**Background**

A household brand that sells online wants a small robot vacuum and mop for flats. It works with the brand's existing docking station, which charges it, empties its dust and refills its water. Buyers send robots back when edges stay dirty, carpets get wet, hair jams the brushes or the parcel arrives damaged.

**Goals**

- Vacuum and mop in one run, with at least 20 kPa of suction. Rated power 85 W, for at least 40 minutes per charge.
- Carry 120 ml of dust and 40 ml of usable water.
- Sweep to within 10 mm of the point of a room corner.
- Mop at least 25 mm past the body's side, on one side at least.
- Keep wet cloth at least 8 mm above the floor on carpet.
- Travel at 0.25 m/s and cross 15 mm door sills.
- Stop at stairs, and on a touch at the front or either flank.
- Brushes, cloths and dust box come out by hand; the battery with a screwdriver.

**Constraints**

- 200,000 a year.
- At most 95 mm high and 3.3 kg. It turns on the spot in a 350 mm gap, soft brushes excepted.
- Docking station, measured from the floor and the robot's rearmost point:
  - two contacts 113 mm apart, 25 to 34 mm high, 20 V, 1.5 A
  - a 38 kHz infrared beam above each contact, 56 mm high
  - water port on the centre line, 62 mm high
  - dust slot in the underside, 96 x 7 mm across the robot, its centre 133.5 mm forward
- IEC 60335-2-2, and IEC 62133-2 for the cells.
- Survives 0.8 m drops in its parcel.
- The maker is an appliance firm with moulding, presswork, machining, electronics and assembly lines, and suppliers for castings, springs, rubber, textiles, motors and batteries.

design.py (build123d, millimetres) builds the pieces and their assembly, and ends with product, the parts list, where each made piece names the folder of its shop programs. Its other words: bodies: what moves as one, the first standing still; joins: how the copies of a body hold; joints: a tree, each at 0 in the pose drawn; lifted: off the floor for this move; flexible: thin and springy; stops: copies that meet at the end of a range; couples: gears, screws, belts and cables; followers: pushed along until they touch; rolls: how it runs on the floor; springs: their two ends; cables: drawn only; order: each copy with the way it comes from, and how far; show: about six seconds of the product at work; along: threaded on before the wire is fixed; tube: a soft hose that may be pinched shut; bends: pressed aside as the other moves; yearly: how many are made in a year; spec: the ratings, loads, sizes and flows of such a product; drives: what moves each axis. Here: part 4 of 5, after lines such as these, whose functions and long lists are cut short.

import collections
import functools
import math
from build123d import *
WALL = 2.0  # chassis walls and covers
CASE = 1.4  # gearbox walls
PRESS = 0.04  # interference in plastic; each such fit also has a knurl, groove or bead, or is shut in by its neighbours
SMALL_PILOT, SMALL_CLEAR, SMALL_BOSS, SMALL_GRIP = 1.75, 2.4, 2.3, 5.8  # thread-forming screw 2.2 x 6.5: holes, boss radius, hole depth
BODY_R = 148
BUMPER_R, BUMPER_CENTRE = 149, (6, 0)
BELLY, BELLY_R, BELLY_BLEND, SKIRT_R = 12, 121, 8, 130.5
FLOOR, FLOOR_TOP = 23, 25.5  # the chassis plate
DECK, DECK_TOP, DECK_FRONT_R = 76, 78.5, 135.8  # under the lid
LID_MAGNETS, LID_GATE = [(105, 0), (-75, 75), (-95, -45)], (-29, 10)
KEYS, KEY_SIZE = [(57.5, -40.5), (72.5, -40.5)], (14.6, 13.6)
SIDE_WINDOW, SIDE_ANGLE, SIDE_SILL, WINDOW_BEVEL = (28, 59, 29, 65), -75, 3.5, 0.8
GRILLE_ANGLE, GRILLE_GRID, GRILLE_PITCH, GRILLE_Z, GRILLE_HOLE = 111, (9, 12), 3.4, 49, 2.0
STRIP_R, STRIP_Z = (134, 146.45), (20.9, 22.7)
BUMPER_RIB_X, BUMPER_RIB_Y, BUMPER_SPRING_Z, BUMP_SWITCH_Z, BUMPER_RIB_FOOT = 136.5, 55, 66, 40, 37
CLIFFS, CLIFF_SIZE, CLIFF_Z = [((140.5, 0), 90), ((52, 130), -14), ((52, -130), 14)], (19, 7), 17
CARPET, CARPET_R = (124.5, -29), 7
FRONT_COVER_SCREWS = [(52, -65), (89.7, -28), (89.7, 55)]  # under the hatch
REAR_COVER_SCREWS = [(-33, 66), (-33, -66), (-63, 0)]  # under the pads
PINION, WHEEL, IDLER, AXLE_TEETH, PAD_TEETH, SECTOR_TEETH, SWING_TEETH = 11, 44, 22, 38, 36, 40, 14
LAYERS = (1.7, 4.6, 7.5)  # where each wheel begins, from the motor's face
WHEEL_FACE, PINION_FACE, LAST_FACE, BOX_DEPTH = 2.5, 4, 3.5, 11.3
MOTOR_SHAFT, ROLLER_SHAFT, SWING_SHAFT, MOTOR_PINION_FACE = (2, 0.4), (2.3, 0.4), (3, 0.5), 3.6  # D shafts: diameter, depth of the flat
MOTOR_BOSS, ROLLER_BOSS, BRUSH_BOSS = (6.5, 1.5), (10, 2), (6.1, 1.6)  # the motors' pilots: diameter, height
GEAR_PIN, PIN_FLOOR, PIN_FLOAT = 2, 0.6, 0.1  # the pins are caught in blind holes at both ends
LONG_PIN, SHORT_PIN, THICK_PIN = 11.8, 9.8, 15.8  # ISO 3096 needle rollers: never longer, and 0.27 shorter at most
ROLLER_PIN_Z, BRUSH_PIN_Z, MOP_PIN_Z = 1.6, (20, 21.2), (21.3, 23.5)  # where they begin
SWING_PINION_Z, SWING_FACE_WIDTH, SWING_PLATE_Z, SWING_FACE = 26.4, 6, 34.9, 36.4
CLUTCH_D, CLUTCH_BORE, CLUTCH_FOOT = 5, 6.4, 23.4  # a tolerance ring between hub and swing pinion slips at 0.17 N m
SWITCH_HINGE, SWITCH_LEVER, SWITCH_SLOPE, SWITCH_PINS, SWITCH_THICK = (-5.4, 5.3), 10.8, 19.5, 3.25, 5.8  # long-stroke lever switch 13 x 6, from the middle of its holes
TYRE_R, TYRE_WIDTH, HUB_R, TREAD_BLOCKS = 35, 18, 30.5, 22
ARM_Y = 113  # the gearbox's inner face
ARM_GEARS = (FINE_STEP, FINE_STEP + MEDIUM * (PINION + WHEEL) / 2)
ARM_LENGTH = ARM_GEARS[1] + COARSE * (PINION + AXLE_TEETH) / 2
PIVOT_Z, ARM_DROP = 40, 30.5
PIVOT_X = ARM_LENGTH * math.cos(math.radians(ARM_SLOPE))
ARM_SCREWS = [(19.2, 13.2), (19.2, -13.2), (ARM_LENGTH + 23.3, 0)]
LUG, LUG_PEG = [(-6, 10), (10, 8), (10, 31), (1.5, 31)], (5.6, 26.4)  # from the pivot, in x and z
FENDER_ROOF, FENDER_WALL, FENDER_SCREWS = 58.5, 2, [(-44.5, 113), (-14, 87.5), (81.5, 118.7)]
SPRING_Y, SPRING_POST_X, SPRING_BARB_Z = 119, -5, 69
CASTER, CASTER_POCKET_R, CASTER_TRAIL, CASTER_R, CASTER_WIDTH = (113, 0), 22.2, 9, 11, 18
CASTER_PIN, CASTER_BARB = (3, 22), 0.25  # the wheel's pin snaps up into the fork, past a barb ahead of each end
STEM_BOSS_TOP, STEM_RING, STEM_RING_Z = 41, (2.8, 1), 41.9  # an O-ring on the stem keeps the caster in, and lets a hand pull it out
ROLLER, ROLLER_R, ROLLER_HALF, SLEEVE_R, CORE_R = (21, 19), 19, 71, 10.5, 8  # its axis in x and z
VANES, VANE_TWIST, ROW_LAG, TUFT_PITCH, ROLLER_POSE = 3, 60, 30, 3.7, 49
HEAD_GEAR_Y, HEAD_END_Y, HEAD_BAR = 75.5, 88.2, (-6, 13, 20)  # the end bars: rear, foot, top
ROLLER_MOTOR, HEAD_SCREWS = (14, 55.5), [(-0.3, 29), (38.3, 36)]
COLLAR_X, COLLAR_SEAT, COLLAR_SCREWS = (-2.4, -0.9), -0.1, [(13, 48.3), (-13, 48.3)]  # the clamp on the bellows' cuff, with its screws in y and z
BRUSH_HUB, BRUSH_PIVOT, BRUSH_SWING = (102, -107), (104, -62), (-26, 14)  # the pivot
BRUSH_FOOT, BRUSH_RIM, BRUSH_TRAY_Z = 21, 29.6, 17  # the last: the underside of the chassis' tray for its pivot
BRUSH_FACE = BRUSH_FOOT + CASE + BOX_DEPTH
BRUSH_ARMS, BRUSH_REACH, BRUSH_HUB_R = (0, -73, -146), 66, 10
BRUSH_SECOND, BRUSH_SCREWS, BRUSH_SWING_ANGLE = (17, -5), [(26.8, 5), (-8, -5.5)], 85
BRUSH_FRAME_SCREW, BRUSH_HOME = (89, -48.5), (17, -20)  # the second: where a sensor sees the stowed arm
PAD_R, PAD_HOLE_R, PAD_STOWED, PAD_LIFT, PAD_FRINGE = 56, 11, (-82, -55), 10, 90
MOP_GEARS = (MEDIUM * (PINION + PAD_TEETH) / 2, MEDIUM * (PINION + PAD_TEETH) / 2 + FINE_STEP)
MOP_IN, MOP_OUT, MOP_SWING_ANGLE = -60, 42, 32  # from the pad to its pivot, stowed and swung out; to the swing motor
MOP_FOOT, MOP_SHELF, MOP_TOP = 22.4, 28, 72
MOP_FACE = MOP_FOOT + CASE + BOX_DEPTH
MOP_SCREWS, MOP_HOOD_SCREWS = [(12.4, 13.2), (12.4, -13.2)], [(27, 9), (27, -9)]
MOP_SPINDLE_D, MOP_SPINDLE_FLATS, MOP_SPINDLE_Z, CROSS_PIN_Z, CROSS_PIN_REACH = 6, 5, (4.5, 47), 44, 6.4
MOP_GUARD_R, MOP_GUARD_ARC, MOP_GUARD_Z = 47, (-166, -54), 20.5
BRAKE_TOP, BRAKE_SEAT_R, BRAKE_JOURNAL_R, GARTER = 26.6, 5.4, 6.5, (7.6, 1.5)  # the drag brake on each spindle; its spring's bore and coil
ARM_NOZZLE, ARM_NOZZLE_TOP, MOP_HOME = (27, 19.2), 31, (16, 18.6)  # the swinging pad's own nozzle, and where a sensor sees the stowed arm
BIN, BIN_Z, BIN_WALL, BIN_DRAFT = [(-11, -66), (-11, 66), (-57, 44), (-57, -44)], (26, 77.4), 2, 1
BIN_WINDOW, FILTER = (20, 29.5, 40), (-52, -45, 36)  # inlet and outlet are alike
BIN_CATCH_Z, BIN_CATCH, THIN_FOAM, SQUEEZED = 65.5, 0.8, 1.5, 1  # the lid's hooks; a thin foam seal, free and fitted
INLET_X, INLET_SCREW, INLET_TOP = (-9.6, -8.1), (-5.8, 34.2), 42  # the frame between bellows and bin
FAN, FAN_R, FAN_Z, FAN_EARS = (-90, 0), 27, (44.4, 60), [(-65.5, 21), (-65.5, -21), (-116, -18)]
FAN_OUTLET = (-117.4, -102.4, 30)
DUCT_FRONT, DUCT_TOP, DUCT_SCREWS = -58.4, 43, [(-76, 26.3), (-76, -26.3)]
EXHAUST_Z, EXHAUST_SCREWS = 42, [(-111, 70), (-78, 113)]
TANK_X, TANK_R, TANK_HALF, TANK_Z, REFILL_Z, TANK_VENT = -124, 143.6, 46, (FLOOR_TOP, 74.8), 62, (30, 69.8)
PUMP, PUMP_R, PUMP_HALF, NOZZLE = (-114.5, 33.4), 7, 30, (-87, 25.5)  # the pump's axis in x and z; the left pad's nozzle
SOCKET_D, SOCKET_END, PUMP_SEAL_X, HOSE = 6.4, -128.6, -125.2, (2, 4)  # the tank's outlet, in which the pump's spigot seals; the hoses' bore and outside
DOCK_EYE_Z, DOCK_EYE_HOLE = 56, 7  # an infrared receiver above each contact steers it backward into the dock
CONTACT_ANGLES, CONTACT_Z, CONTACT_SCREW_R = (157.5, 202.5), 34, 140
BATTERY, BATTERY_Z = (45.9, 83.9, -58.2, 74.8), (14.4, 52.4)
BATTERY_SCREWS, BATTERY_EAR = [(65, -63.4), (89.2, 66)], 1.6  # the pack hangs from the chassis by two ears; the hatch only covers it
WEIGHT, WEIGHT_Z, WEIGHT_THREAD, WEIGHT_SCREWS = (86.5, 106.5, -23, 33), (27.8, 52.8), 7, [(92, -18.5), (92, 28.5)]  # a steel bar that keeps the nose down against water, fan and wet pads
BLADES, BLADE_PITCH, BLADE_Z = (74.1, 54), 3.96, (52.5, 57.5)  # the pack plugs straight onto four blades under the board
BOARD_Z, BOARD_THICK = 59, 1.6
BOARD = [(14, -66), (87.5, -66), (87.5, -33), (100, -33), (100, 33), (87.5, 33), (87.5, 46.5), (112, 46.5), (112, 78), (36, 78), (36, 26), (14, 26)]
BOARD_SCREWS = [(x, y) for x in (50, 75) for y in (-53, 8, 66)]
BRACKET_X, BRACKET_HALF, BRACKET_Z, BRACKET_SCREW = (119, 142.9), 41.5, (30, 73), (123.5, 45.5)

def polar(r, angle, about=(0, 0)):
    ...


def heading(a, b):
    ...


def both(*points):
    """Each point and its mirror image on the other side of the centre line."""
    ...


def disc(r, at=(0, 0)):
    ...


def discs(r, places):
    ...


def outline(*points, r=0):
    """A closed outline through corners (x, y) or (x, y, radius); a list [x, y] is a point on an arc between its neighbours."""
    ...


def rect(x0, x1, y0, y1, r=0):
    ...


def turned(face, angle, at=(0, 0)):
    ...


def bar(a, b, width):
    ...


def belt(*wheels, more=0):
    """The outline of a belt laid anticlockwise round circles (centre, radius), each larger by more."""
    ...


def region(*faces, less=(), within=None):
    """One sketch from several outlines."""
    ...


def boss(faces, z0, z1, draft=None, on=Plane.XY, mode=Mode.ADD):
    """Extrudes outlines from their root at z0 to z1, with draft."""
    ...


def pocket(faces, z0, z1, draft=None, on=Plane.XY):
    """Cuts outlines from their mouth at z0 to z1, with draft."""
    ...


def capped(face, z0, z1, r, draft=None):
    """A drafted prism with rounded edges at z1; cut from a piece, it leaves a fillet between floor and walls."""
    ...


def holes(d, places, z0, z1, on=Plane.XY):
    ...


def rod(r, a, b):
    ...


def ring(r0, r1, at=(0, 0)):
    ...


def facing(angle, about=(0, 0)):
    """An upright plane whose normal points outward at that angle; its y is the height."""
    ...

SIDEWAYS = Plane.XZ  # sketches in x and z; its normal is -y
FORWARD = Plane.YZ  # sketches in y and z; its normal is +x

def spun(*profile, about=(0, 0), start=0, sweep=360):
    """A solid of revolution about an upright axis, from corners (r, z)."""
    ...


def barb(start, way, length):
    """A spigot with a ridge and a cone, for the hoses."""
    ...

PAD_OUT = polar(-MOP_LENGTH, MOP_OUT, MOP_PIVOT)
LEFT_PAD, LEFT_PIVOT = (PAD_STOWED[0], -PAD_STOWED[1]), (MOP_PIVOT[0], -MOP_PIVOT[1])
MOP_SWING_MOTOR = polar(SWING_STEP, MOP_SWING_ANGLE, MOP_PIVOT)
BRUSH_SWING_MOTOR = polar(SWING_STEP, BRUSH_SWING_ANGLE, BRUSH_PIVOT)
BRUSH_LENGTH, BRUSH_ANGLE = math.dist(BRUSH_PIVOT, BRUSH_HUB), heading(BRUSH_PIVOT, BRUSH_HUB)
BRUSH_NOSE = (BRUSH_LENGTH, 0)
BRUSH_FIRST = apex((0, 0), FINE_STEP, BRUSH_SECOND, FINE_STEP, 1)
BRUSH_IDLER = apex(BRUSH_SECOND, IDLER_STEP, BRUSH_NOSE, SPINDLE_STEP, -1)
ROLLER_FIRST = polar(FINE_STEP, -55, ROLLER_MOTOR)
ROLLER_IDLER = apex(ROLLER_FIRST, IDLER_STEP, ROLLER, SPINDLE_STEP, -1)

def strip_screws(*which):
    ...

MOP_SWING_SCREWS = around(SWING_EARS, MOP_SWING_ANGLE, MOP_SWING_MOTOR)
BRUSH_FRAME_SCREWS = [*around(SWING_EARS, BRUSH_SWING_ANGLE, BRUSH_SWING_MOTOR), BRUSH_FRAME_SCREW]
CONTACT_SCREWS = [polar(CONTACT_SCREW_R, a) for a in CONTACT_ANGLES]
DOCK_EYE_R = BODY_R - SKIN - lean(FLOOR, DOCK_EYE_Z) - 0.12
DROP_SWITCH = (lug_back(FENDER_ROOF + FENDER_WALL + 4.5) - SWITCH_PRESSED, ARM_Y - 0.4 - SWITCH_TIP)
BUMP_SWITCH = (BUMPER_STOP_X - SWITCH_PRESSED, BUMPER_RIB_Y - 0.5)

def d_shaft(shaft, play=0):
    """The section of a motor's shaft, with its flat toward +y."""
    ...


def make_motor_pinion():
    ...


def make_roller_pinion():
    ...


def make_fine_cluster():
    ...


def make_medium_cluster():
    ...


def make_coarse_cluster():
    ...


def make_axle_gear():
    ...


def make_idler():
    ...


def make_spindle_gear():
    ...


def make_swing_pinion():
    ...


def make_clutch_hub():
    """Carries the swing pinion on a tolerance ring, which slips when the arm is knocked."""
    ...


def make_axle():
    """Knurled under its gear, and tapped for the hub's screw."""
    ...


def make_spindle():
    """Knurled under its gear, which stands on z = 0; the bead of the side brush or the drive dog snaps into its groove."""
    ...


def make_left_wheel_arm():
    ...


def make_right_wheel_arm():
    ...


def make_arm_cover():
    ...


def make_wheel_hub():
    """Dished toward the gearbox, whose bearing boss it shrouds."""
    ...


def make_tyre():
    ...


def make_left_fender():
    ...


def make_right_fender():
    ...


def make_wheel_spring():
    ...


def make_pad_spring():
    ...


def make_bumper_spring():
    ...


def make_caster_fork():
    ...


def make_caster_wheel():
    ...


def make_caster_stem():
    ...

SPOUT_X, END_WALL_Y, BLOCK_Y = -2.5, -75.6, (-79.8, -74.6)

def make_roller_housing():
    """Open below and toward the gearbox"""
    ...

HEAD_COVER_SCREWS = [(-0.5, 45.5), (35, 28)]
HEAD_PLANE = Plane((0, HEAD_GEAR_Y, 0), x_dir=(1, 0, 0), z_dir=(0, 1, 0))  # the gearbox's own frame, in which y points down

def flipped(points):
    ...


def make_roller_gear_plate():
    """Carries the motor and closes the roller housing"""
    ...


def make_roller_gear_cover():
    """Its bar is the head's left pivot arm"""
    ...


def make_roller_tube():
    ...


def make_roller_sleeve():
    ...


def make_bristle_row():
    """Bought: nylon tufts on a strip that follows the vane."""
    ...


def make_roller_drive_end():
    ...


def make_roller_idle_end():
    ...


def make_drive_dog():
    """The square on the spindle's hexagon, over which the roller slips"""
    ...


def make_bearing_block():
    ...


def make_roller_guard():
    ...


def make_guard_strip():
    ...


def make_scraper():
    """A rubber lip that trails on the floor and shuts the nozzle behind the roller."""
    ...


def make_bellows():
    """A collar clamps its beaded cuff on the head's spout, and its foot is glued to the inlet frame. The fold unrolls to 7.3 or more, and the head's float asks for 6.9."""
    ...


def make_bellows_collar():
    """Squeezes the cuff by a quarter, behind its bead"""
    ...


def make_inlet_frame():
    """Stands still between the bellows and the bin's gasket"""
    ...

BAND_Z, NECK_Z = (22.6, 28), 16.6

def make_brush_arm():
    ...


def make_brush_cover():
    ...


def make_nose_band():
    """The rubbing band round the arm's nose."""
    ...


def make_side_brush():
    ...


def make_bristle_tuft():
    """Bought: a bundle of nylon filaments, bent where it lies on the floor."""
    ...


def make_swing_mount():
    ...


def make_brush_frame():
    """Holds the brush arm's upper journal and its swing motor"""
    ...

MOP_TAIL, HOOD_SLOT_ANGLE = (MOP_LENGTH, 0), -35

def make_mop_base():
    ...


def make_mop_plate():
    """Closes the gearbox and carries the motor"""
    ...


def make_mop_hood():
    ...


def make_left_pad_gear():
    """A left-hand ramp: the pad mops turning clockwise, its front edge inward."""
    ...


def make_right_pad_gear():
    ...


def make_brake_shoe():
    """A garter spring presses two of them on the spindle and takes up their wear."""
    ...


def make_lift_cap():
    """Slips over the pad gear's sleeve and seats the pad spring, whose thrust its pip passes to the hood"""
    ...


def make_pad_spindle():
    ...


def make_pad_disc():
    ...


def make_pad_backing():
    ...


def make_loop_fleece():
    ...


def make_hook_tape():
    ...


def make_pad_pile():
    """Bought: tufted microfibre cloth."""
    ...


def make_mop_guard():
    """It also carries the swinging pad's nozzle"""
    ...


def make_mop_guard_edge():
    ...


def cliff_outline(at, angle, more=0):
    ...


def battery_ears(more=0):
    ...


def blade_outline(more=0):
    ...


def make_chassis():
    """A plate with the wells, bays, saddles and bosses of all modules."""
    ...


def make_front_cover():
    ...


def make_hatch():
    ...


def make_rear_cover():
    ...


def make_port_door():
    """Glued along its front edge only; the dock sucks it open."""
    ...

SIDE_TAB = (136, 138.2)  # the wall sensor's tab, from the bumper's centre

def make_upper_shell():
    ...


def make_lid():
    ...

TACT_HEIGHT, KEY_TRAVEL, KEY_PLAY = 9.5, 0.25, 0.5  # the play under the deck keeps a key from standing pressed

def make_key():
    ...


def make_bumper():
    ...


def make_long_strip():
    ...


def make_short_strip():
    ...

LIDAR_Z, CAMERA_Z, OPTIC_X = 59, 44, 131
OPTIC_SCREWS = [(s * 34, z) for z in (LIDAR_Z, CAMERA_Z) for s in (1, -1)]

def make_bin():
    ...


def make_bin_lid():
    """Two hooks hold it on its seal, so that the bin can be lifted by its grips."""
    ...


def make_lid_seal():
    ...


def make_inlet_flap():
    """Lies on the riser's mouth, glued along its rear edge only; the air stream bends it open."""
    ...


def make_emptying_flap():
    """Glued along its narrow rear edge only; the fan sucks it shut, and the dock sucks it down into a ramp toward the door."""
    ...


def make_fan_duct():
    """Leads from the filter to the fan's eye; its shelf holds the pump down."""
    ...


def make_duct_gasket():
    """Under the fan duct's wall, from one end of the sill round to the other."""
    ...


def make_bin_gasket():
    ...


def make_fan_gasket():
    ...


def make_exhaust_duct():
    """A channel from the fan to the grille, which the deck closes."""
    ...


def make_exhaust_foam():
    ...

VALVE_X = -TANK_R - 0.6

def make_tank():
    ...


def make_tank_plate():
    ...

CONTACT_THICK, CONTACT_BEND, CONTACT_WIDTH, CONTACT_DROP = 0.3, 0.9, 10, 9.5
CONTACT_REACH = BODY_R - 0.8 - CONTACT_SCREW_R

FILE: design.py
@functools.cache
def make_contact():
    """Origin under the screw's head, x outward"""
    t, r, reach = CONTACT_THICK, CONTACT_BEND, CONTACT_REACH
    with BuildPart() as contact:
        boss(outline((-5, 0), (reach, 0, r), (reach, -CONTACT_DROP), (reach + t, -CONTACT_DROP), (reach + t, t, r + t), (-5, t)), -CONTACT_WIDTH / 2, CONTACT_WIDTH / 2, 0, SIDEWAYS)
        holes(SMALL_CLEAR, [(0, 0)], 0, t)
    return contact.part


def make_counterweight():
    foot, tapped, drilled = WEIGHT_Z[0], WEIGHT_Z[0] + WEIGHT_THREAD, WEIGHT_Z[0] + WEIGHT_THREAD + 2
    with BuildPart() as weight:
        boss(rect(*WEIGHT), *WEIGHT_Z, 0)
        add([spun((0, foot), (1.5, foot), (1.5, tapped), (1.25, tapped), (1.25, drilled), (0, drilled + 0.75), about=at) for at in WEIGHT_SCREWS], mode=Mode.SUBTRACT)
    return weight.part


def make_main_board():
    with BuildPart() as board:
        boss(outline(*BOARD, r=2), 0, BOARD_THICK)
        holes(SMALL_CLEAR, BOARD_SCREWS, 0, BOARD_THICK)
        holes(1.7, blade_places(), 0, BOARD_THICK)
    return board.part


# ---------------------------------------------------------------- bought parts
def dc_motor(d, length, pitch, screw, pilot=MOTOR_BOSS, shaft=MOTOR_SHAFT, flats=None, encoder=False):
    """Its face lies on z = 0, its shaft points to +z, its screws lie along x."""
    with BuildPart() as motor:
        add(capped(region(disc(d / 2), within=rect(-d, d, -(flats or d + 1) / 2, (flats or d + 1) / 2)), -length, 0, 1, 0))  # drawn can
        boss(disc(pilot[0] / 2), 0, pilot[1])
        if encoder:
            boss(disc(5), -length, -length - 1.5)
            boss(disc(d / 2 - 1), -length - 1.5, -length - 2.7)  # Hall board
            boss(disc(6), -length - 2.7, -length - 4.4)  # guard over the magnet disc
        else:
            boss([rect(s * d / 3 - 0.2, s * d / 3 + 0.2, -1, 1) for s in (1, -1)], -length, -length - 2.5)
        holes(screw, [(s * pitch / 2, 0) for s in (1, -1)], 0, -3)
        holes(shaft[0] + 0.05, [(0, 0)], pilot[1], -10)
    return motor.part


@functools.cache
def make_wheel_motor():
    return dc_motor(24.4, 30.8, 17, 2.5, encoder=True)


@functools.cache
def make_pad_motor():
    return dc_motor(24.4, 30.8, 17, 2.5)


def make_roller_motor():
    return dc_motor(27.7, 37.8, 16, 2.5, ROLLER_BOSS, ROLLER_SHAFT)


def make_brush_motor():
    return dc_motor(20.1, 25, 12, 2, BRUSH_BOSS, flats=15.1)


@functools.cache
def make_motor_shaft(section=MOTOR_SHAFT, wheel=LAYERS[0]):
    """Its flat begins at z = 0, under a pinion that meshes with a wheel at that depth."""
    with BuildPart() as shaft:
        boss(disc(section[0] / 2), -10 - wheel, 0, 0)
        boss(d_shaft(section), 0, MOTOR_PINION_FACE, 0)
    return shaft.part


@functools.cache
def make_swing_motor():
    """N20 gear motor with encoder; its screws lie along x."""
    with BuildPart() as motor:
        boss(rect(-6, 6, -5, 5, 0.8), -9, 0, 0)
        boss(region(disc(6), within=rect(-7, 7, -5, 5)), -24, -9, 0)
        boss(disc(2.5), -24, -26)
        boss(rect(-6, 6, -5, 5, 1), -27.2, -26)
        boss(disc(4.5), -27.2, -32, 0)
        boss(disc(2), 0, 0.8)
        holes(1.6, [(4.5, 0), (-4.5, 0)], 0, -2)
        holes(3.04, [(0, 0)], 0.8, -5)
    return motor.part


@functools.cache
def make_swing_shaft():
    with BuildPart() as shaft:
        boss(disc(1.5), -5, 1.5, 0)
        boss(d_shaft(SWING_SHAFT), 1.5, 10, 0)
    return shaft.part


@functools.cache
def make_tolerance_ring():
    """A split band of spring steel, 0.2 thick, with ten waves."""
    low, high = CLUTCH_D / 2 - 0.02, CLUTCH_BORE / 2 - 0.18
    wave = lambda more: [polar(r + more, 35 * k + a) for k in range(10) for r, a in ((low, 0), (low, 12), (high, 19), (high, 28))] + [polar(low + more, 350)]
    with BuildPart() as band:
        boss(outline(*wave(0.2), *wave(0)[::-1]), 0.5, SWING_FACE_WIDTH - 0.5, 0)
    return band.part


def make_fan_case():
    """Brushless blower with its driver on top."""
    foot, top = FAN_Z
    with BuildPart() as fan:
        boss(region(disc(FAN_R, FAN), rect(*FAN_OUTLET[:2], 0, FAN_OUTLET[2])), foot + 0.5, top, 0)
        boss(disc(18, FAN), foot, foot + 0.5)
        boss([belt((at, 3), (polar(-7, heading(FAN, at), at), 4)) for at in FAN_EARS], foot + 5, foot + 6.6)
        boss(disc(15, FAN), top, top + 8, 0)
        boss(disc(18, FAN), top + 8, top + 9.6)
        pocket(region(disc(FAN_R - 1.5, FAN), rect(FAN_OUTLET[0] + 1.5, FAN_OUTLET[1] - 1.5, 0, FAN_OUTLET[2])), foot + 2, top - 1.5, 0)
        holes(20, [FAN], foot, foot + 2)
        holes(3.04, [FAN], top - 1.5, top + 7)
        holes(SMALL_CLEAR, FAN_EARS, foot + 5, foot + 6.6)
    return fan.part


def make_fan_impeller():
    foot, top = FAN_Z
    with BuildPart() as impeller:
        boss(disc(20), top - 3.2, top - 2)
        blade = outline(polar(9, 0), list(polar(14, 28)), polar(19.8, 48), polar(19.8, 51), list(polar(14, 33)), polar(9, 6))
        boss([turned(blade, a) for a in range(0, 360, 40)], foot + 2.6, top - 3.2, 0)
        boss(disc(1.5), top - 3.2, top + 7, 0)
    return impeller.part


OUTLET_Z, OUTLET_LENGTH = PUMP[1] + 1.6, 6
OUTLETS = [(PUMP[0] + PUMP_R - 0.4, y, OUTLET_Z) for _, y in both(NOZZLE)]


def make_pump():
    """Twin metering pump: one grooved inlet spigot toward the tank, an outlet barb for each pad."""
    x, z = PUMP
    r, tip, groove = SOCKET_D / 2 - 0.1, x - SOCKET_END - 0.4, x - PUMP_SEAL_X
    with BuildPart() as pump:
        add(rod(PUMP_R, (x, -PUMP_HALF, z), (x, PUMP_HALF, z)))
        spigot = spun((0, 0), (r, 0), (r, groove - 1), (2, groove - 1), (2, groove + 1), (r, groove + 1), (r, tip - 0.6), (r - 0.4, tip), (0, tip))
        add([spigot.moved(Plane((x, 0, z), z_dir=(-1, 0, 0)).location), *(barb(start, (1, 0, 0), OUTLET_LENGTH) for start in OUTLETS)])
        add([rod(1, (x, 0, z), (SOCKET_END, 0, z)), rod(2.4, (x, -PUMP_HALF + 2, z), (x, PUMP_HALF - 2, z)),
             *(rod(0.65, (x, y, OUTLET_Z), (start + OUTLET_LENGTH, y, OUTLET_Z)) for start, y, _ in OUTLETS)], mode=Mode.SUBTRACT)
    return pump.part


def make_hose():
    """Straight from the pump to the left nozzle."""
    with BuildPart() as hose:
        boss(ring(HOSE[0] / 2, HOSE[1] / 2, (NOZZLE[1], OUTLET_Z)), OUTLETS[0][0] + 0.8, NOZZLE[0] - 2.4, 0, FORWARD)
    return hose.part


def make_nozzle():
    """A barbed elbow, whose plain leg goes through the chassis."""
    corner = (*NOZZLE, OUTLET_Z)
    with BuildPart() as elbow:
        boss(disc(2, NOZZLE), FLOOR_TOP + 3, OUTLET_Z + 2, 0)
        add(spun((0, FLOOR - 1), (1, FLOOR - 1), (1.25, FLOOR - 0.5), (1.25, FLOOR_TOP + 3), (0, FLOOR_TOP + 3), about=NOZZLE))
        add(barb(corner, (-1, 0, 0), OUTLET_LENGTH + 2))
        add([rod(0.65, (*NOZZLE, FLOOR - 1), (*NOZZLE, OUTLET_Z + 0.8)), rod(0.6, corner, (NOZZLE[0] - OUTLET_LENGTH - 2, NOZZLE[1], OUTLET_Z))], mode=Mode.SUBTRACT)
    return elbow.part


def make_refill_valve():
    """Its flange and its bead hold it in the tank's wall."""
    with BuildPart() as valve:
        add(spun((2.4, -0.8), (4.2, -0.8), (4.2, 0), (3.5, 0), (3.5, 4.6), (3.75, 4.7), (3.4, 6), (1, 10), (0.15, 10), (2.4, 5)))
    return valve.part


def make_vent_membrane():
    with BuildPart() as membrane:
        boss(disc(3.8), 0, 0.3)
    return membrane.part

def make_battery():
    """Eight 18650 cells, two by two by two, with their protection board in one case, with two screw ears and a receptacle on top."""
    x0, x1, y0, y1 = BATTERY
    foot, cell = BATTERY_Z[0], 18.5
    with BuildPart() as pack:
        middle = (x0 + x1) / 2
        boss(rect(middle - cell, middle + cell, foot, foot + 2 * cell, cell / 2 - 0.05), -y1 + 0.5, -y0 - 0.5, 0, SIDEWAYS)
        boss(blade_outline(), foot + 2 * cell - 2, BLADE_Z[1] - 0.5, 0)
        pocket(blades(), BLADE_Z[1], BLADE_Z[0] - 0.5, 0)
        boss(battery_ears(), FLOOR, FLOOR - BATTERY_EAR)
        holes(SMALL_CLEAR, BATTERY_SCREWS, FLOOR, FLOOR - BATTERY_EAR)
    return pack.part


def blade_places():
    return [(BLADES[0], BLADES[1] + (k - 1.5) * BLADE_PITCH) for k in range(4)]


def blades():
    return [rect(x - 2, x + 2, y - 0.3, y + 0.3) for x, y in blade_places()]


def make_battery_header():
    """Plus, thermistor and two for minus; its tails are soldered in the board."""
    with BuildPart() as header:
        boss(blade_outline(), BLADE_Z[1], BOARD_Z)
        boss(blades(), BLADE_Z[1], BLADE_Z[0], 0)
        boss(discs(0.75, blade_places()), BOARD_Z, BOARD_Z + 3)
    return header.part


def make_battery_pad():
    """Foam between the cells and the bay's roof"""
    with BuildPart() as pad:
        boss(rect(-9, 9, -36, 36, 2), 0, THIN_FOAM)
    return pad.part


def make_filter():
    rear, front, half = FILTER
    foot, top = BIN_Z[0] + BIN_WALL, BIN_Z[1] - 3
    with BuildPart() as element:
        boss(rect(rear + 0.2, front, -half, half), foot, top, 0)
        for x, way in ((rear + 0.2, 1), (front, -1)):
            pleats = [outline((x, y - 1.5), (x + way * 5.6, y), (x, y + 1.5)) for y in range(-30 + way, 31, 4)]
            pocket(pleats, foot + 2, top - 2, 0)
    return element.part


@functools.cache
def make_switch_case():
    with BuildPart() as case:
        boss(rect(-6.4, 6.4, -1.5, 5, 0.4), 0, SWITCH_THICK, 0)
        boss([rect(x - 0.25, x + 0.25, -5, -1.5) for x in (-5.08, 0, 5.08)], 2.3, 3.5)
        holes(2, [(-SWITCH_PINS, 0), (SWITCH_PINS, 0)], 0, SWITCH_THICK)
        holes(1.3, [SWITCH_HINGE], 1.2, SWITCH_THICK - 1.2)
    return case.part


@functools.cache
def make_switch_lever():
    with BuildPart() as lever:
        boss(region(disc(0.6, SWITCH_HINGE), bar(SWITCH_HINGE, polar(SWITCH_LEVER, SWITCH_SLOPE, SWITCH_HINGE), 0.3)), 1.3, SWITCH_THICK - 1.3, 0)
    return lever.part


@functools.cache
def make_tact_body():
    with BuildPart() as body:
        boss(rect(-3, 3, -3, 3), 0, 3.6, 0)
        holes(3.6, [(0, 0)], 3.6, 1.5)
    return body.part


@functools.cache
def make_tact_button():
    with BuildPart() as button:
        boss(disc(1.75), 1.5 + KEY_TRAVEL, TACT_HEIGHT, 0)
    return button.part


@functools.cache
def make_cliff_sensor():
    with BuildPart() as sensor:
        boss(cliff_outline((0, 0), 0), CLIFF_Z, FLOOR, 0)
    return sensor.part


@functools.cache
def make_home_sensor():
    """It looks along -y at the flank of a stowed arm."""
    with BuildPart() as sensor:
        boss(rect(-2.5, 2.5, 0, 3, 0.4), 0, 5, 0)
    return sensor.part


@functools.cache
def make_dock_receiver():
    with BuildPart() as receiver:
        boss(rect(-5, 5, -5, 5, 1), 0, 5, 0)
    return receiver.part


def make_carpet_sensor():
    with BuildPart() as sensor:
        add(spun((0, BELLY + 1), (CARPET_R, BELLY + 1, 0.8), (CARPET_R, FLOOR), (0, FLOOR)))
    return sensor.part


def make_wall_sensor():
    with BuildPart() as sensor:
        boss(rect(-14, 14, 35, 63, 3), 0, 5.2, 0)
        pocket(rect(-12.4, 12.4, 36.6, 61.4, 1.6), 5.2, 4, 20)  # its window lies behind a rim
    return sensor.part


def optic(z, height, lenses):
    with BuildPart() as module:
        boss(rect(-37, 37, z - height / 2, z + height / 2, 1), OPTIC_X - 1.4, OPTIC_X)
        boss(rect(-24, 24, z - height / 2, z + height / 2, 1), OPTIC_X - 9, OPTIC_X + 5, 0)
        boss(discs(4.2, [(y, z) for y in lenses]), OPTIC_X + 5, OPTIC_X + 10, 0)
        holes(SMALL_CLEAR, [p for p in OPTIC_SCREWS if p[1] == z], OPTIC_X - 1.4, OPTIC_X)
    return module.part


def make_lidar():
    return optic(LIDAR_Z, 15, (-15, 15))


def make_camera():
    return optic(CAMERA_Z, 12, (0, 18))


def make_antenna():
    """A printed strip on adhesive film."""
    with BuildPart() as antenna:
        boss(rect(-12, 12, -4, 4, 1), 0, 0.3)
    return antenna.part


def make_speaker():
    with BuildPart() as speaker:
        add(spun((0, 1.6), (12, 0.4), (12, 0), (14, 0), (14, 1.2), (11, 3.2), (6.75, 3.2), (6.75, 5), (0, 5)))
    return speaker.part


@functools.cache
def tapping_screw(d, length, head, height):
    with BuildPart() as screw:
        add(spun((0, -length), (0.1 * d, -length), (d / 2, -length + 0.8 * d), (d / 2, 0), (head / 2, 0), (head / 2, height, height * 0.55), (0, height)))
        pocket([rect(-head / 4, head / 4, -0.25, 0.25), rect(-0.25, 0.25, -head / 4, head / 4)], height, height * 0.4)
    return screw.part


@functools.cache
def machine_screw(d, length, head, height):
    with BuildPart() as screw:
        add(spun((0, -length), (d / 2 - 0.25, -length), (d / 2, -length + 0.25), (d / 2, 0), (head / 2, 0), (head / 2, height, height * 0.55), (0, height)))
        pocket([rect(-head / 4, head / 4, -0.25, 0.25), rect(-0.25, 0.25, -head / 4, head / 4)], height, height * 0.4)
    return screw.part


@functools.cache
def dowel(d, length):
    with BuildPart() as pin:
        add(spun((0, 0), (0.4 * d, 0), (d / 2, 0.1 * d), (d / 2, length - 0.1 * d), (0.4 * d, length), (0, length)))
    return pin.part


@functools.cache
def grooved_pin(d, length, start, end):
    """Grooves or a knurl swell it from start to end, so that it holds in a plain hole."""
    with BuildPart() as pin:
        add(dowel(d - 0.02, length))
        boss(disc(d / 2 + PRESS), start, end, 0)
    return pin.part


@functools.cache
def bush(bore, outside, length):
    with BuildPart() as sleeve:
        boss(ring(bore / 2 + 0.02, outside / 2), 0, length, 0)
        chamfer(sleeve.edges().filter_by(GeomType.CIRCLE), 0.2)
    return sleeve.part


@functools.cache
def magnet(d, height):
    with BuildPart() as slug:
        boss(disc(d / 2), 0, height)
        chamfer(slug.edges().filter_by(GeomType.CIRCLE), 0.15)
    return slug.part


@functools.cache
def o_ring(bore, cord):
    with BuildPart() as seal:
        Torus((bore + cord) / 2, cord / 2)
    return seal.part


# ---------------------------------------------------------------- where the modules stand
UP, DOWN, AHEAD, ASTERN, PORT, STARBOARD = [0, 0, 1], [0, 0, -1], [1, 0, 0], [-1, 0, 0], [0, 1, 0], [0, -1, 0]
FLIP = Rot(180, 0, 0)
SIDES = [(1, "left", 1), (2, "right", -1)]  # number of the copy, name, sign of y


def at(point, z=0, angle=0):
    return Location((*point, z), angle)


def xyz(place):
    return [round(v, 3) for v in place.position]


def meshed(angle, count, way, other):
    """How far a gear of other teeth is turned to mesh with one of count teeth that sees it in direction way."""
    return way + 180 + 180 / other - (angle - way) * count / other


ARMS = [Plane((PIVOT_X, s * ARM_Y, PIVOT_Z), x_dir=(-PIVOT_X, 0, TYRE_R - PIVOT_Z), z_dir=(0, s, 0)).location for _, _, s in SIDES]
AXLES = [arm * Pos(ARM_LENGTH, 0, 0) for arm in ARMS]
MOPS = [at(LEFT_PAD, 0, -MOP_IN), at(PAD_OUT, 0, MOP_OUT)]
BRUSH, HEAD, UPRIGHT = at(BRUSH_PIVOT, 0, BRUSH_ANGLE), HEAD_PLANE.location, FORWARD.location
ROLLER_AXIS = HEAD * at(flipped([ROLLER])[0], -HEAD_GEAR_Y)
SPINDLES = [ROLLER_AXIS * Pos(0, 0, HEAD_GEAR_Y + LAYERS[2]), at(BRUSH_HUB, BRUSH_FACE - LAYERS[2] - LAST_FACE)]
ROW_ANGLES = [ROLLER_POSE + ROW_LAG + 360 * k / VANES for k in range(VANES)]
BLOCK = ROLLER_AXIS * Pos(0, 0, BLOCK_Y[1]) * FLIP
CASTER_AXIS = Pos(CASTER[0] - CASTER_TRAIL, CASTER[1], CASTER_R) * SIDEWAYS.location
SWING_MOUNTS = [at(BRUSH_SWING_MOTOR, 0, BRUSH_SWING_ANGLE), at(MOP_SWING_MOTOR, 0, MOP_SWING_ANGLE)]
SWING_MOTORS = [mount * at((0, 0), SWING_FACE, 90) * FLIP for mount in SWING_MOUNTS]
SWING_SHAFTS = [at(centre, SWING_FACE, meshed(angle, SECTOR_TEETH, way, SWING_TEETH)) * FLIP
                for centre, angle, way in ((BRUSH_SWING_MOTOR, BRUSH_ANGLE, BRUSH_SWING_ANGLE), (MOP_SWING_MOTOR, MOP_OUT, MOP_SWING_ANGLE))]
CLUTCHES = [place * Pos(0, 0, SWING_FACE - SWING_PINION_Z - SWING_FACE_WIDTH) for place in SWING_SHAFTS]
SWITCHES = {f"{side} {name} switch": at((x, s * y), z, -90) * (Pos(0, 0, SWITCH_THICK) * Rot(0, 180, 0) if s == turned_over else Location())
            for name, (x, y), z, turned_over in (("drop", DROP_SWITCH, FENDER_ROOF + FENDER_WALL, 1), ("bump", BUMP_SWITCH, BUMP_SWITCH_Z, -1)) for _, side, s in SIDES}
WHEEL_SPRINGS = [Pos(SPRING_POST_X - 2, s * SPRING_Y, PIVOT_Z + LUG_PEG[1]) * UPRIGHT for _, _, s in SIDES]
PAD_SPRINGS = [mop * Pos(0, 0, MOP_SPINDLE_Z[1]) for mop in MOPS]
BUMPER_SPRINGS = [Pos(BRACKET_X[0] + 2, s * BUMPER_RIB_Y, BUMPER_SPRING_Z) * UPRIGHT for _, _, s in SIDES]
WALL_SENSOR = facing(SIDE_ANGLE, BUMPER_CENTRE).offset(SIDE_TAB[1]).location * Pos(0, DECK, 0) * Rot(0.5, 0, 0) * Pos(0, -DECK, 0)
DOCK_EYES = [facing(a).offset(DOCK_EYE_R).location * Pos(0, DOCK_EYE_Z, 0) * Rot(179.5, 0, 0) for a in CONTACT_ANGLES]
HOME_SENSORS = [at(BRUSH_PIVOT, FLOOR_TOP, BRUSH_ANGLE + BRUSH_SWING[0]) * at(BRUSH_HOME, 0, 180), at(PAD_STOWED, FLOOR_TOP, MOP_IN) * at(MOP_HOME)]
BOARD_TOP = BOARD_Z + BOARD_THICK

# Gear trains, each from its output back to the motor: (piece, centre, depth, teeth toward the output, teeth toward the motor).
Gear = collections.namedtuple("Gear", "piece copy body carrier place seat axis drive ratio mate")
GEARS = []


def train(output, carrier, frame, axis, mate, centre, count, *stages):
    angle, drive = 0, output
    for piece, here, depth, toward_output, toward_motor in stages:
        angle = meshed(angle, count, heading(centre, here), toward_output)
        copy, body = f"{piece}-{1 + sum(g.piece == piece for g in GEARS)}", f"{output} {piece.lower() if toward_motor else 'motor pinion'}"
        GEARS.append(Gear(piece, copy, body, carrier, frame * at(here, depth, angle), frame * at(here), axis, drive, -count / toward_output, mate))
        centre, count, mate, drive = here, toward_motor, copy, body


def gears(piece):
    return [g for g in GEARS if g.piece == piece]


def pinion_at(centre, wheel=LAYERS[0], piece="Motor pinion"):
    return (piece, centre, wheel, PINION, None)


for n, side, _ in SIDES:  # 55.3 to 1
    train(f"{side} wheel", f"{side} arm", ARMS[n - 1], PORT, f"Axle gear-{n}", (ARM_LENGTH, 0), AXLE_TEETH,
          ("Coarse cluster", (ARM_GEARS[1], 0), LAYERS[1], PINION, WHEEL), ("Medium cluster", (ARM_GEARS[0], 0), LAYERS[0], PINION, WHEEL), pinion_at((0, 0)))
for n, side, _ in SIDES:  # 52.4 to 1
    train(f"{side} pad", ("frame", "mop arm")[n - 1], MOPS[n - 1] * Pos(0, 0, MOP_FACE) * FLIP, UP, f"{side.title()} pad gear-1", (0, 0), PAD_TEETH,
          ("Medium cluster", (MOP_GEARS[0], 0), LAYERS[1], PINION, WHEEL), ("Fine cluster", (MOP_GEARS[1], 0), LAYERS[0], PINION, WHEEL), pinion_at(MOP_TAIL))
roller_gears, brush_gears = flipped([ROLLER, ROLLER_IDLER, ROLLER_FIRST, ROLLER_MOTOR]), flipped([BRUSH_NOSE, BRUSH_IDLER, BRUSH_SECOND, BRUSH_FIRST])
train("roller", "head", HEAD, PORT, "Spindle gear-1", roller_gears[0], IDLER,  # 8 to 1
      ("Idler", roller_gears[1], LAYERS[2], IDLER, IDLER), ("Medium cluster", roller_gears[2], LAYERS[1], PINION, WHEEL), pinion_at(roller_gears[3], LAYERS[1], "Roller pinion"))
train("side brush", "brush arm", BRUSH * Pos(0, 0, BRUSH_FACE) * FLIP, UP, "Spindle gear-2", brush_gears[0], IDLER,  # 32 to 1
      ("Idler", brush_gears[1], LAYERS[2], IDLER, IDLER), ("Medium cluster", brush_gears[2], LAYERS[1], PINION, WHEEL),
      ("Fine cluster", brush_gears[3], LAYERS[0], PINION, WHEEL), pinion_at((0, 0)))
MOTOR_ANGLES = [90] * 4 + [heading(roller_gears[3], roller_gears[2]) + 90, heading((0, 0), brush_gears[3]) + 90]
PINIONS = [g for g in GEARS if g.piece.endswith("pinion")]
MOTORS = [g.seat * Rot(0, 0, angle) for g, angle in zip(PINIONS, MOTOR_ANGLES)]


def motor_screws(motor, pitch, wall=CASE):
    return [motor * Pos(s * pitch / 2, 0, wall) for s in (1, -1)]


def from_above(places, z, frame=Location()):
    return [frame * at(p, z) for p in places]


def from_below(places, z, frame=Location()):
    return [frame * at(p, z) * FLIP for p in places]


SMALL_SCREWS = {  # thread-forming, 2.2 x 6.5
    "Arm screw": [p for arm in ARMS for p in from_below(ARM_SCREWS, 0, arm)],
    "Head screw": from_below(flipped(HEAD_COVER_SCREWS), 0, HEAD) + from_above(flipped(HEAD_SCREWS), CASE, HEAD),
    "Collar screw": from_below(COLLAR_SCREWS, COLLAR_X[0], UPRIGHT),
    "Battery screw": from_below(BATTERY_SCREWS, FLOOR - BATTERY_EAR),
    "Brush screw": from_below(BRUSH_SCREWS, BRUSH_FOOT, BRUSH),
    "Mop screw": [p for mop in MOPS for p in from_above(MOP_SCREWS, MOP_FACE, mop) + from_above(MOP_HOOD_SCREWS, MOP_TOP, mop) + from_below(MOP_SCREWS, MOP_GUARD_Z, mop)],
    "Swing screw": from_above(BRUSH_FRAME_SCREWS + MOP_SWING_SCREWS, SWING_FACE),
    "Optic screw": from_below(OPTIC_SCREWS, OPTIC_X - 1.4, UPRIGHT),
    "Bracket screw": from_above(both(BRACKET_SCREW), BRACKET_Z[0] + WALL),
    "Contact screw": from_above(CONTACT_SCREWS, CONTACT_Z + CONTACT_THICK),
    "Duct screw": from_above(DUCT_SCREWS, DUCT_TOP) + from_above(EXHAUST_SCREWS, EXHAUST_Z + WALL),
    "Inlet screw": from_above(both(INLET_SCREW), INLET_TOP + WALL),
    "Fan screw": from_above(FAN_EARS, FAN_Z[0] + 6.6),
    "Board screw": from_above(BOARD_SCREWS, BOARD_TOP),
    "Cover screw": from_below(FRONT_COVER_SCREWS + REAR_COVER_SCREWS, FLOOR - 1.6),
    "Strip screw": from_below(strip_screws(), STRIP_Z[1] + 0.1),
}

# The main board's keyed plugs lie at its edges: the middle of the mouth, the way it faces, and its pins
PLUGS = {
    "right pad": ((14, -60.5), 180, 2), "mop swing": ((14, -48.3), 180, 7), "contacts": ((14, -35.2), 180, 2), "dock receivers": ((14, -25.1), 180, 4), "fan": ((14, -11), 180, 4),
    "pump": ((14, 1.7), 180, 2), "left pad": ((14, 8.9), 180, 2), "roller": ((14, 19), 180, 5),
    "wall sensor": ((30, -66), 270, 4), "right cliff": ((42, -66), 270, 3), "right wheel": ((59, -66), 270, 6), "right drop": ((72, -66), 270, 2),
    "side brush": ((87.5, -60), 0, 2), "right bump": ((87.5, -51), 0, 2),
    "brush swing": ((100, -23.6), 0, 7), "carpet": ((100, -10.6), 0, 3), "front cliff": ((100, -1.6), 0, 3), "camera": ((100, 8.4), 0, 4), "lidar": ((100, 19.4), 0, 4),
    "left bump": ((100, 28.4), 0, 2),
    "left cliff": ((43, 78), 90, 3), "left wheel": ((58, 78), 90, 6), "left drop": ((71, 78), 90, 2), "speaker": ((80, 78), 90, 2),
}
PLUG_Z, CORE, CORE_COLOURS = BOARD_TOP + 2.5, 0.8, ["black", "red", "yellow", "blue", "white", "green"]


def cable(d, path, first_way, end="frame", moving=1, cores=1, tags=None):
    """One cable through the points of path, or a bundle of cores round them, each of which may go on to a tag; the last few points ride on the body end."""
    path = list(map(Vector, path))
    ways = [w.normalized() for w in (Vector(first_way), *((b - a).normalized() + (c - b).normalized() for a, b, c in zip(path, path[1:], path[2:])), path[-1] - path[-2])]
    sides = [ways[0].cross(Vector(0.01, 0, 1)).normalized()]
    for way in ways[1:]:
        sides.append((sides[-1] - way * sides[-1].dot(way)).normalized())
    spread = d / 2 / math.sin(math.pi / cores) if cores > 1 else 0
    strands = [[(p + side.rotate(Axis((0, 0, 0), way), 360 * n / cores) * spread, way) for p, way, side in zip(path, ways, sides)] for n in range(cores)]
    for strand, tag in zip(strands, tags or ()):
        chord = (tag - path[-1]).normalized()
        strand.append((tag, chord * 2 * chord.dot(ways[-1]) - ways[-1]))
    return [{"d": d, "finish": colour + " plastic",
             "through": [[end if k >= len(path) - moving else "frame", [round(v, 2) for v in p], [round(v, 3) for v in way]] for k, (p, way) in enumerate(strand)]}
            for strand, colour in zip(strands, CORE_COLOURS)]


def lead(plug, *points, d=None, cores=None, **more):
    """From a plug of the main board: a sheathed cable of that diameter, or else a thin core for each pin (or so many)."""
    mouth_at, way, pins = PLUGS[plug]
    return cable(d or CORE, [(*mouth_at, PLUG_Z), *points], (*polar(1, way), 0), cores=1 if d else cores or pins, **more)


def hood_way(mop):
    """Through the slot in a mop hood."""
    return [xyz(mop * at(polar(r, HOOD_SLOT_ANGLE, MOP_TAIL), MOP_TOP - 4)) for r in (19, 12)]


def motor_tags(motor, d, length):
    return [(motor * Pos(s * d / 3, 0, -length - 2)).position for s in (1, -1)]


def switch_tags(name):
    """Common and normally open."""
    return [(SWITCHES[name + " switch"] * Pos(x, -4.6, SWITCH_THICK / 2)).position for x in (-5.08, 0)]


def copies(name, first, last=None):
    return [f"{name}-{k}" for k in range(first, (last or first) + 1)]


def share(name, n, each):
    """The copies that belong to the nth of several like modules."""
    return copies(name, (n - 1) * each + 1, n * each)


def put(what, way=None, travel=60, **more):
    return {"put": [what] if isinstance(what, str) else what, **({"from": way, "travel": travel} if way else {}), **more}


def group(name, *steps):
    return {"group": name, "steps": list(steps)}


def wheel_module(n, side, s):
    outboard, inboard = [0, s, 0], [0, -s, 0]
    return [group(f"{side} axle", put(f"Axle-{n}"), put(f"Axle gear-{n}", outboard)),
            group(f"{side} arm cover", put(f"Arm cover-{n}"), put(f"Axle bush-{2 * n}", inboard)),
            group(f"{side} wheel", put(f"Wheel hub-{n}"), put(f"Tyre-{n}", inboard)),
            group(f"{side} wheel module", put(f"{side.title()} wheel arm-1"), put(f"Axle bush-{2 * n - 1}", inboard), put([f"Wheel motor-{n}", f"Wheel motor shaft-{n}"], inboard),
                  put(share("Motor screw", n, 2), outboard), put([f"Motor pinion-{n}", f"Short gear pin-{n}", f"Thick gear pin-{n}"], outboard), put(f"Medium cluster-{n}", outboard),
                  put(f"Coarse cluster-{n}", outboard), put(f"@{side} axle", outboard), put(f"@{side} arm cover", outboard), put(share("Arm screw", n, 3), inboard), put(f"@{side} wheel", inboard),
                  put(f"Hub screw-{n}", inboard)),
            put(f"@{side} wheel module", UP, 90), put(f"{side.title()} fender-1", UP), put(share("Fender screw", n, 3), UP), *switch(n), put(f"Wheel spring-{n}", UP)]


def switch(n):
    return [put([f"Switch case-{n}", f"Switch lever-{n}"], UP), put(f"Switch screw-{n}", UP)]


def mop_module(n, side, _):
    return [group(f"{side} mop plate", put(f"Mop plate-{n}"), put([f"Pad motor-{n}", f"Pad motor shaft-{n}"], UP), put(share("Motor screw", n + 2, 2), DOWN), put(f"Motor pinion-{n + 2}", DOWN)),
            group(f"{side} pad spindle", put(f"Pad spindle-{n}"), put(f"Cross pin-{n}", [*polar(-1, (-MOP_IN, MOP_OUT)[n - 1]), 0], 20)),
            group(f"{side} mop unit", put(f"Mop base-{n}"), put([*share("Brake shoe", n, 2), *share("Gear pin", n, 2)], UP), put(f"Garter spring-{n}", UP),
                  put(f"{side.title()} pad gear-1", UP), put(f"Medium cluster-{n + 2}", UP), put(f"Fine cluster-{n}", UP), put(f"@{side} mop plate", UP), put(share("Mop screw", 3 * n - 2, 2), UP), put(f"@{side} pad spindle", UP, 80), put(f"Pad spring-{n}", UP),
                  put(f"Lift cap-{n}", UP), put(f"Mop hood-{n}", UP), put(share("Mop screw", 3 * n - 1, 2), UP)),
            put(f"@{side} mop unit", UP, 90)]


def pad(n, side, _):
    return [group(f"{side} pad", put(f"Pad disc-{n}"), put(f"Pad magnet-{n}", UP), put([f"Hook tape-{n}", f"Loop fleece-{n}"], DOWN), put(f"Pad backing-{n}", DOWN), put(f"Pad pile-{n}", DOWN)),
            put(f"@{side} pad", DOWN)]


def swing_drive(n, mount, screws):
    return [group(f"clutch {n}", put(f"Clutch hub-{n}"), put(f"Tolerance ring-{n}", DOWN), put(f"Swing pinion-{n}", UP)),
            group(f"swing drive {n}", put(mount), put([f"Swing motor-{n}", f"Swing motor shaft-{n}"], UP), put(share("Swing motor screw", n, 2), DOWN), put(f"@clutch {n}", DOWN)),
            put(f"@swing drive {n}", UP), put(screws, UP)]


def made(name, material, finish, **more):
    return {name: {"folder": name.lower().replace(" ", "_"), "material": material, "finish": finish, **more}}


def alike(material, finish, *names):
    return {name: piece for n in names for name, piece in made(n, material, finish).items()}


def motor(name, bought, grams, pitch, screw, lead_of_screw, depth=3):
    threads = [{"male": False, "d": screw, "pitch": lead_of_screw, "from": [s * pitch / 2, 0, 0], "to": [s * pitch / 2, 0, -depth]} for s in (1, -1)]
    return {name: {"bought": bought, "finish": "zinc steel", "material": "steel", "grams": grams[0], "threads": threads},
            f"{name} shaft": {"bought": bought, "finish": "steel", "material": "steel", "grams": grams[1]}}


def hinge(name, on, place, axis, moves=None, **more):
    return {"name": name, "type": "hinge", "on": on, "moves": moves or name, "at": xyz(place), "axis": axis, **more}


def slide(name, place, axis, ends, **more):
    return {"name": name, "type": "slide", "on": "frame", "moves": name, "at": xyz(place), "axis": axis, "range": ends, **more}


def spring(copy, place, length, start, end):
    return {"copy": copy, "from": [start, xyz(place)], "to": [end, xyz(place * Pos(0, 0, length))]}


WHITE, GREY, DARK, BLACK = "#f1f1ee plastic", "#a9aaab plastic", "#3a3b3d plastic", "#161617 plastic"
SWITCH, TACT = "detector switch with long-stroke lever, 13 x 6, operating position 8.3 +-0.4, 0.1 A 30 V, solder tags", "tactile switch 6 x 6 x 9.5, SMD, 50 mA 12 V"
BLOWER, FASTENER = "brushless fan motor 14.4 V 60 W, 80000 rpm, 25 kPa, 54 x 25, with impeller, scroll and driver", "hook-and-loop fastener, die-cut rings"
MOTOR_SHAFTS = [*copies("Wheel motor shaft", 1, 2), *copies("Pad motor shaft", 1, 2), "Roller motor shaft-1", "Brush motor shaft-1"]
SHAFT_OF = {g.copy: [shaft] for g, shaft in zip(PINIONS, MOTOR_SHAFTS)}

if __name__ == "__main__":
    small_screw, large_screw = tapping_screw(2.2, 6.5, 4.2, 1.83), tapping_screw(2.9, 9.5, 5.5, 2.4)
    assembly = Compound(children=[
        Location() * make_chassis(),  # Chassis-1
        Location() * make_upper_shell(),  # Upper shell-1
        Location() * make_lid(),  # Lid-1
        Location() * make_bumper(),  # Bumper-1
        Location() * make_long_strip(),  # Long strip-1
        Location() * make_short_strip(),  # Short strip-1
        Location() * make_front_cover(),  # Front cover-1
        Location() * make_hatch(),  # Hatch-1
        Location() * make_rear_cover(),  # Rear cover-1
        Location() * make_port_door(),  # Port door-1
        *[at(key) * make_key() for key in KEYS],  # Key
        *[at(p, DECK_TOP - 3) * magnet(6, 2) for p in LID_MAGNETS],  # Deck magnet
        *[at(p, DECK_TOP - 1) * magnet(6, 2) for p in LID_MAGNETS],  # Lid magnet
        *[place * make_bumper_spring() for place in BUMPER_SPRINGS],  # Bumper spring
        ARMS[0] * make_left_wheel_arm(),  # Left wheel arm-1
        ARMS[1] * make_right_wheel_arm(),  # Right wheel arm-1
        *[arm * make_arm_cover() for arm in ARMS],  # Arm cover
        *[axle * make_axle() for axle in AXLES],  # Axle
        *[axle * make_axle_gear() for axle in AXLES],  # Axle gear
        *[axle * Pos(0, 0, z) * bush(5, 9, 5) for axle in AXLES for z in (-5, 11.2)],  # Axle bush
        *[axle * make_wheel_hub() for axle in AXLES],  # Wheel hub
        *[axle * make_tyre() for axle in AXLES],  # Tyre
        *[place * make_wheel_motor() for place in MOTORS[:2]],  # Wheel motor
        *[g.place * make_motor_shaft() for g in PINIONS[:2]],  # Wheel motor shaft
        Location() * make_left_fender(),  # Left fender-1
        Location() * make_right_fender(),  # Right fender-1
        *[place * make_wheel_spring() for place in WHEEL_SPRINGS],  # Wheel spring
        at(CASTER) * make_caster_fork(),  # Caster fork-1
        at(CASTER) * make_caster_stem(),  # Caster stem-1
        CASTER_AXIS * make_caster_wheel(),  # Caster wheel-1
        CASTER_AXIS * Pos(0, 0, -CASTER_PIN[1] / 2) * dowel(*CASTER_PIN),  # Caster pin-1
        at(CASTER, STEM_RING_Z) * o_ring(*STEM_RING),  # Caster ring-1
        *[g.place * make_motor_pinion() for g in gears("Motor pinion")],  # Motor pinion
        PINIONS[4].place * make_roller_pinion(),  # Roller pinion-1

        *[g.place * make_fine_cluster() for g in gears("Fine cluster")],  # Fine cluster
        *[g.place * make_medium_cluster() for g in gears("Medium cluster")],  # Medium cluster
        *[g.place * make_coarse_cluster() for g in gears("Coarse cluster")],  # Coarse cluster
        *[g.place * make_idler() for g in gears("Idler")],  # Idler
        *[place * dowel(GEAR_PIN, LONG_PIN) for place in (*(mop * Pos(x, 0, z) for mop in MOPS for x, z in zip(MOP_GEARS, MOP_PIN_Z)), *from_above([BRUSH_IDLER, BRUSH_SECOND], BRUSH_PIN_Z[0], BRUSH), BRUSH * at(BRUSH_FIRST, BRUSH_PIN_Z[1]), *from_above(roller_gears[1:3], ROLLER_PIN_Z, HEAD))],  # Gear pin
        *[place * dowel(GEAR_PIN, SHORT_PIN) for place in (GEARS[1].seat, GEARS[4].seat)],  # Short gear pin
        *[g.seat * dowel(3, THICK_PIN) for g in gears("Coarse cluster")],  # Thick gear pin
        *[place * make_spindle() for place in SPINDLES],  # Spindle
        *[place * make_spindle_gear() for place in (SPINDLES[0], SPINDLES[1] * Rot(0, 0, BRUSH_ANGLE))],  # Spindle gear
        *[place * bush(4, 8, 4) for place in (SPINDLES[0] * Pos(0, 0, -4.2), at(BRUSH_HUB, NECK_Z))],  # Spindle bush
        SPINDLES[0] * make_drive_dog(),  # Drive dog-1
        Location() * make_roller_housing(),  # Roller housing-1
        HEAD * make_roller_gear_plate(),  # Roller gear plate-1
        HEAD * make_roller_gear_cover(),  # Roller gear cover-1
        MOTORS[4] * make_roller_motor(),  # Roller motor-1
        PINIONS[4].place * make_motor_shaft(ROLLER_SHAFT, LAYERS[1]),  # Roller motor shaft-1
        ROLLER_AXIS * make_roller_tube(),  # Roller tube-1
        ROLLER_AXIS * Rot(0, 0, ROLLER_POSE) * make_roller_sleeve(),  # Roller sleeve-1
        *[ROLLER_AXIS * Rot(0, 0, angle) * make_bristle_row() for angle in ROW_ANGLES],  # Bristle row
        ROLLER_AXIS * Pos(0, 0, ROLLER_HALF) * make_roller_drive_end(),  # Roller drive end-1
        ROLLER_AXIS * Pos(0, 0, -ROLLER_HALF) * FLIP * make_roller_idle_end(),  # Roller idle end-1
        ROLLER_AXIS * Pos(0, 0, -ROLLER_HALF - 7.5) * grooved_pin(3, 14, 7, 13.5),  # Roller pin-1
        BLOCK * make_bearing_block(),  # Bearing block-1
        BLOCK * bush(3, 6, 4),  # Roller bush-1
        Location() * make_roller_guard(),  # Roller guard-1
        Location() * make_guard_strip(),  # Guard strip-1
        Location() * make_scraper(),  # Scraper-1
        UPRIGHT * make_bellows(),  # Bellows-1
        UPRIGHT * make_bellows_collar(),  # Bellows collar-1
        UPRIGHT * make_inlet_frame(),  # Inlet frame-1
        BRUSH * make_brush_arm(),  # Brush arm-1
        BRUSH * make_brush_cover(),  # Brush cover-1
        BRUSH * at(BRUSH_NOSE) * make_nose_band(),  # Nose band-1
        MOTORS[5] * make_brush_motor(),  # Brush motor-1
        PINIONS[5].place * make_motor_shaft(),  # Brush motor shaft-1
        at(BRUSH_HUB) * make_side_brush(),  # Side brush-1
        *[at(BRUSH_HUB, 0, a) * make_bristle_tuft() for a in BRUSH_ARMS],  # Bristle tuft
        SWING_MOUNTS[0] * make_brush_frame(),  # Brush frame-1
        SWING_MOUNTS[1] * make_swing_mount(),  # Swing mount-1
        *[place * make_swing_motor() for place in SWING_MOTORS],  # Swing motor
        *[place * make_swing_shaft() for place in SWING_SHAFTS],  # Swing motor shaft
        *[place * make_clutch_hub() for place in CLUTCHES],  # Clutch hub
        *[place * make_tolerance_ring() for place in CLUTCHES],  # Tolerance ring
        *[place * make_swing_pinion() for place in CLUTCHES],  # Swing pinion
        *[mop * make_mop_base() for mop in MOPS],  # Mop base
        *[mop * make_mop_plate() for mop in MOPS],  # Mop plate
        *[mop * make_mop_hood() for mop in MOPS],  # Mop hood
        *[place * make_pad_motor() for place in MOTORS[2:4]],  # Pad motor
        *[g.place * make_motor_shaft() for g in PINIONS[2:4]],  # Pad motor shaft
        MOPS[0] * make_left_pad_gear(),  # Left pad gear-1
        MOPS[1] * make_right_pad_gear(),  # Right pad gear-1
        *[mop * make_lift_cap() for mop in MOPS],  # Lift cap
        *[place * make_pad_spring() for place in PAD_SPRINGS],  # Pad spring
        *[mop * make_pad_spindle() for mop in MOPS],  # Pad spindle
        *[mop * Pos(CROSS_PIN_REACH - 10, 0, CROSS_PIN_Z) * UPRIGHT * grooved_pin(2.5, 10, 1, 5) for mop in MOPS],  # Cross pin
        *[mop * Rot(0, 0, angle) * make_brake_shoe() for mop in MOPS for angle in (0, 180)],  # Brake shoe
        *[mop * Pos(0, 0, MOP_FOOT + CASE + 1 + GARTER[1] / 2) * o_ring(*GARTER) for mop in MOPS],  # Garter spring
        *[mop * make_pad_disc() for mop in MOPS],  # Pad disc
        *[mop * Pos(0, 0, MOP_SPINDLE_Z[0] - 2) * magnet(5, 2) for mop in MOPS],  # Pad magnet
        *[mop * make_hook_tape() for mop in MOPS],  # Hook tape
        *[mop * make_loop_fleece() for mop in MOPS],  # Loop fleece
        *[mop * make_pad_backing() for mop in MOPS],  # Pad backing
        *[mop * make_pad_pile() for mop in MOPS],  # Pad pile
        MOPS[1] * make_mop_guard(),  # Mop guard-1
        MOPS[1] * make_mop_guard_edge(),  # Mop guard edge-1
        Location() * make_bin(),  # Bin-1
        Location() * make_bin_lid(),  # Bin lid-1
        Pos(0, 0, BIN_Z[1] - SQUEEZED) * make_lid_seal(),  # Lid seal-1
        Location() * make_filter(),  # Filter-1
        Location() * make_inlet_flap(),  # Inlet flap-1
        Location() * make_emptying_flap(),  # Emptying flap-1
        *[Pos(x, 0, 0) * UPRIGHT * make_bin_gasket() for x in (DUCT_FRONT, INLET_X[0] - 3)],  # Bin gasket
        Pos(0, 0, FLOOR_TOP) * make_duct_gasket(),  # Duct gasket-1
        Location() * make_fan_duct(),  # Fan duct-1
        at(FAN, DUCT_TOP) * make_fan_gasket(),  # Fan gasket-1
        Location() * make_fan_case(),  # Fan case-1
        at(FAN) * make_fan_impeller(),  # Fan impeller-1
        Location() * make_exhaust_duct(),  # Exhaust duct-1
        facing(GRILLE_ANGLE).offset(BODY_R - 9.7).location * make_exhaust_foam(),  # Exhaust foam-1
        UPRIGHT * make_tank(),  # Tank-1
        UPRIGHT * make_tank_plate(),  # Tank plate-1
        Pos(VALVE_X, 0, REFILL_Z) * UPRIGHT * make_refill_valve(),  # Refill valve-1
        Pos(TANK_X + WALL, *TANK_VENT) * UPRIGHT * make_vent_membrane(),  # Vent membrane-1
        Location() * make_pump(),  # Pump-1
        Pos(PUMP_SEAL_X, 0, PUMP[1]) * UPRIGHT * o_ring(4, 1.5),  # Pump seal-1
        Location() * make_hose(),  # Hose-1
        Location() * make_nozzle(),  # Nozzle-1
        Location() * make_counterweight(),  # Counterweight-1
        Location() * make_battery(),  # Battery-1
        at((sum(BATTERY[:2]) / 2, sum(BATTERY[2:]) / 2), BATTERY_Z[1] - THIN_FOAM) * make_battery_pad(),  # Battery pad-1
        Pos(0, 0, BOARD_Z) * make_main_board(),  # Main board-1
        Location() * make_battery_header(),  # Battery header-1
        *[at(key, BOARD_TOP) * make_tact_body() for key in KEYS],  # Key switch
        *[at(key, BOARD_TOP) * make_tact_button() for key in KEYS],  # Key switch button
        *[place * make_switch_case() for place in SWITCHES.values()],  # Switch case
        *[place * make_switch_lever() for place in SWITCHES.values()],  # Switch lever
        *[at(p, CONTACT_Z, a) * make_contact() for p, a in zip(CONTACT_SCREWS, CONTACT_ANGLES)],  # Contact
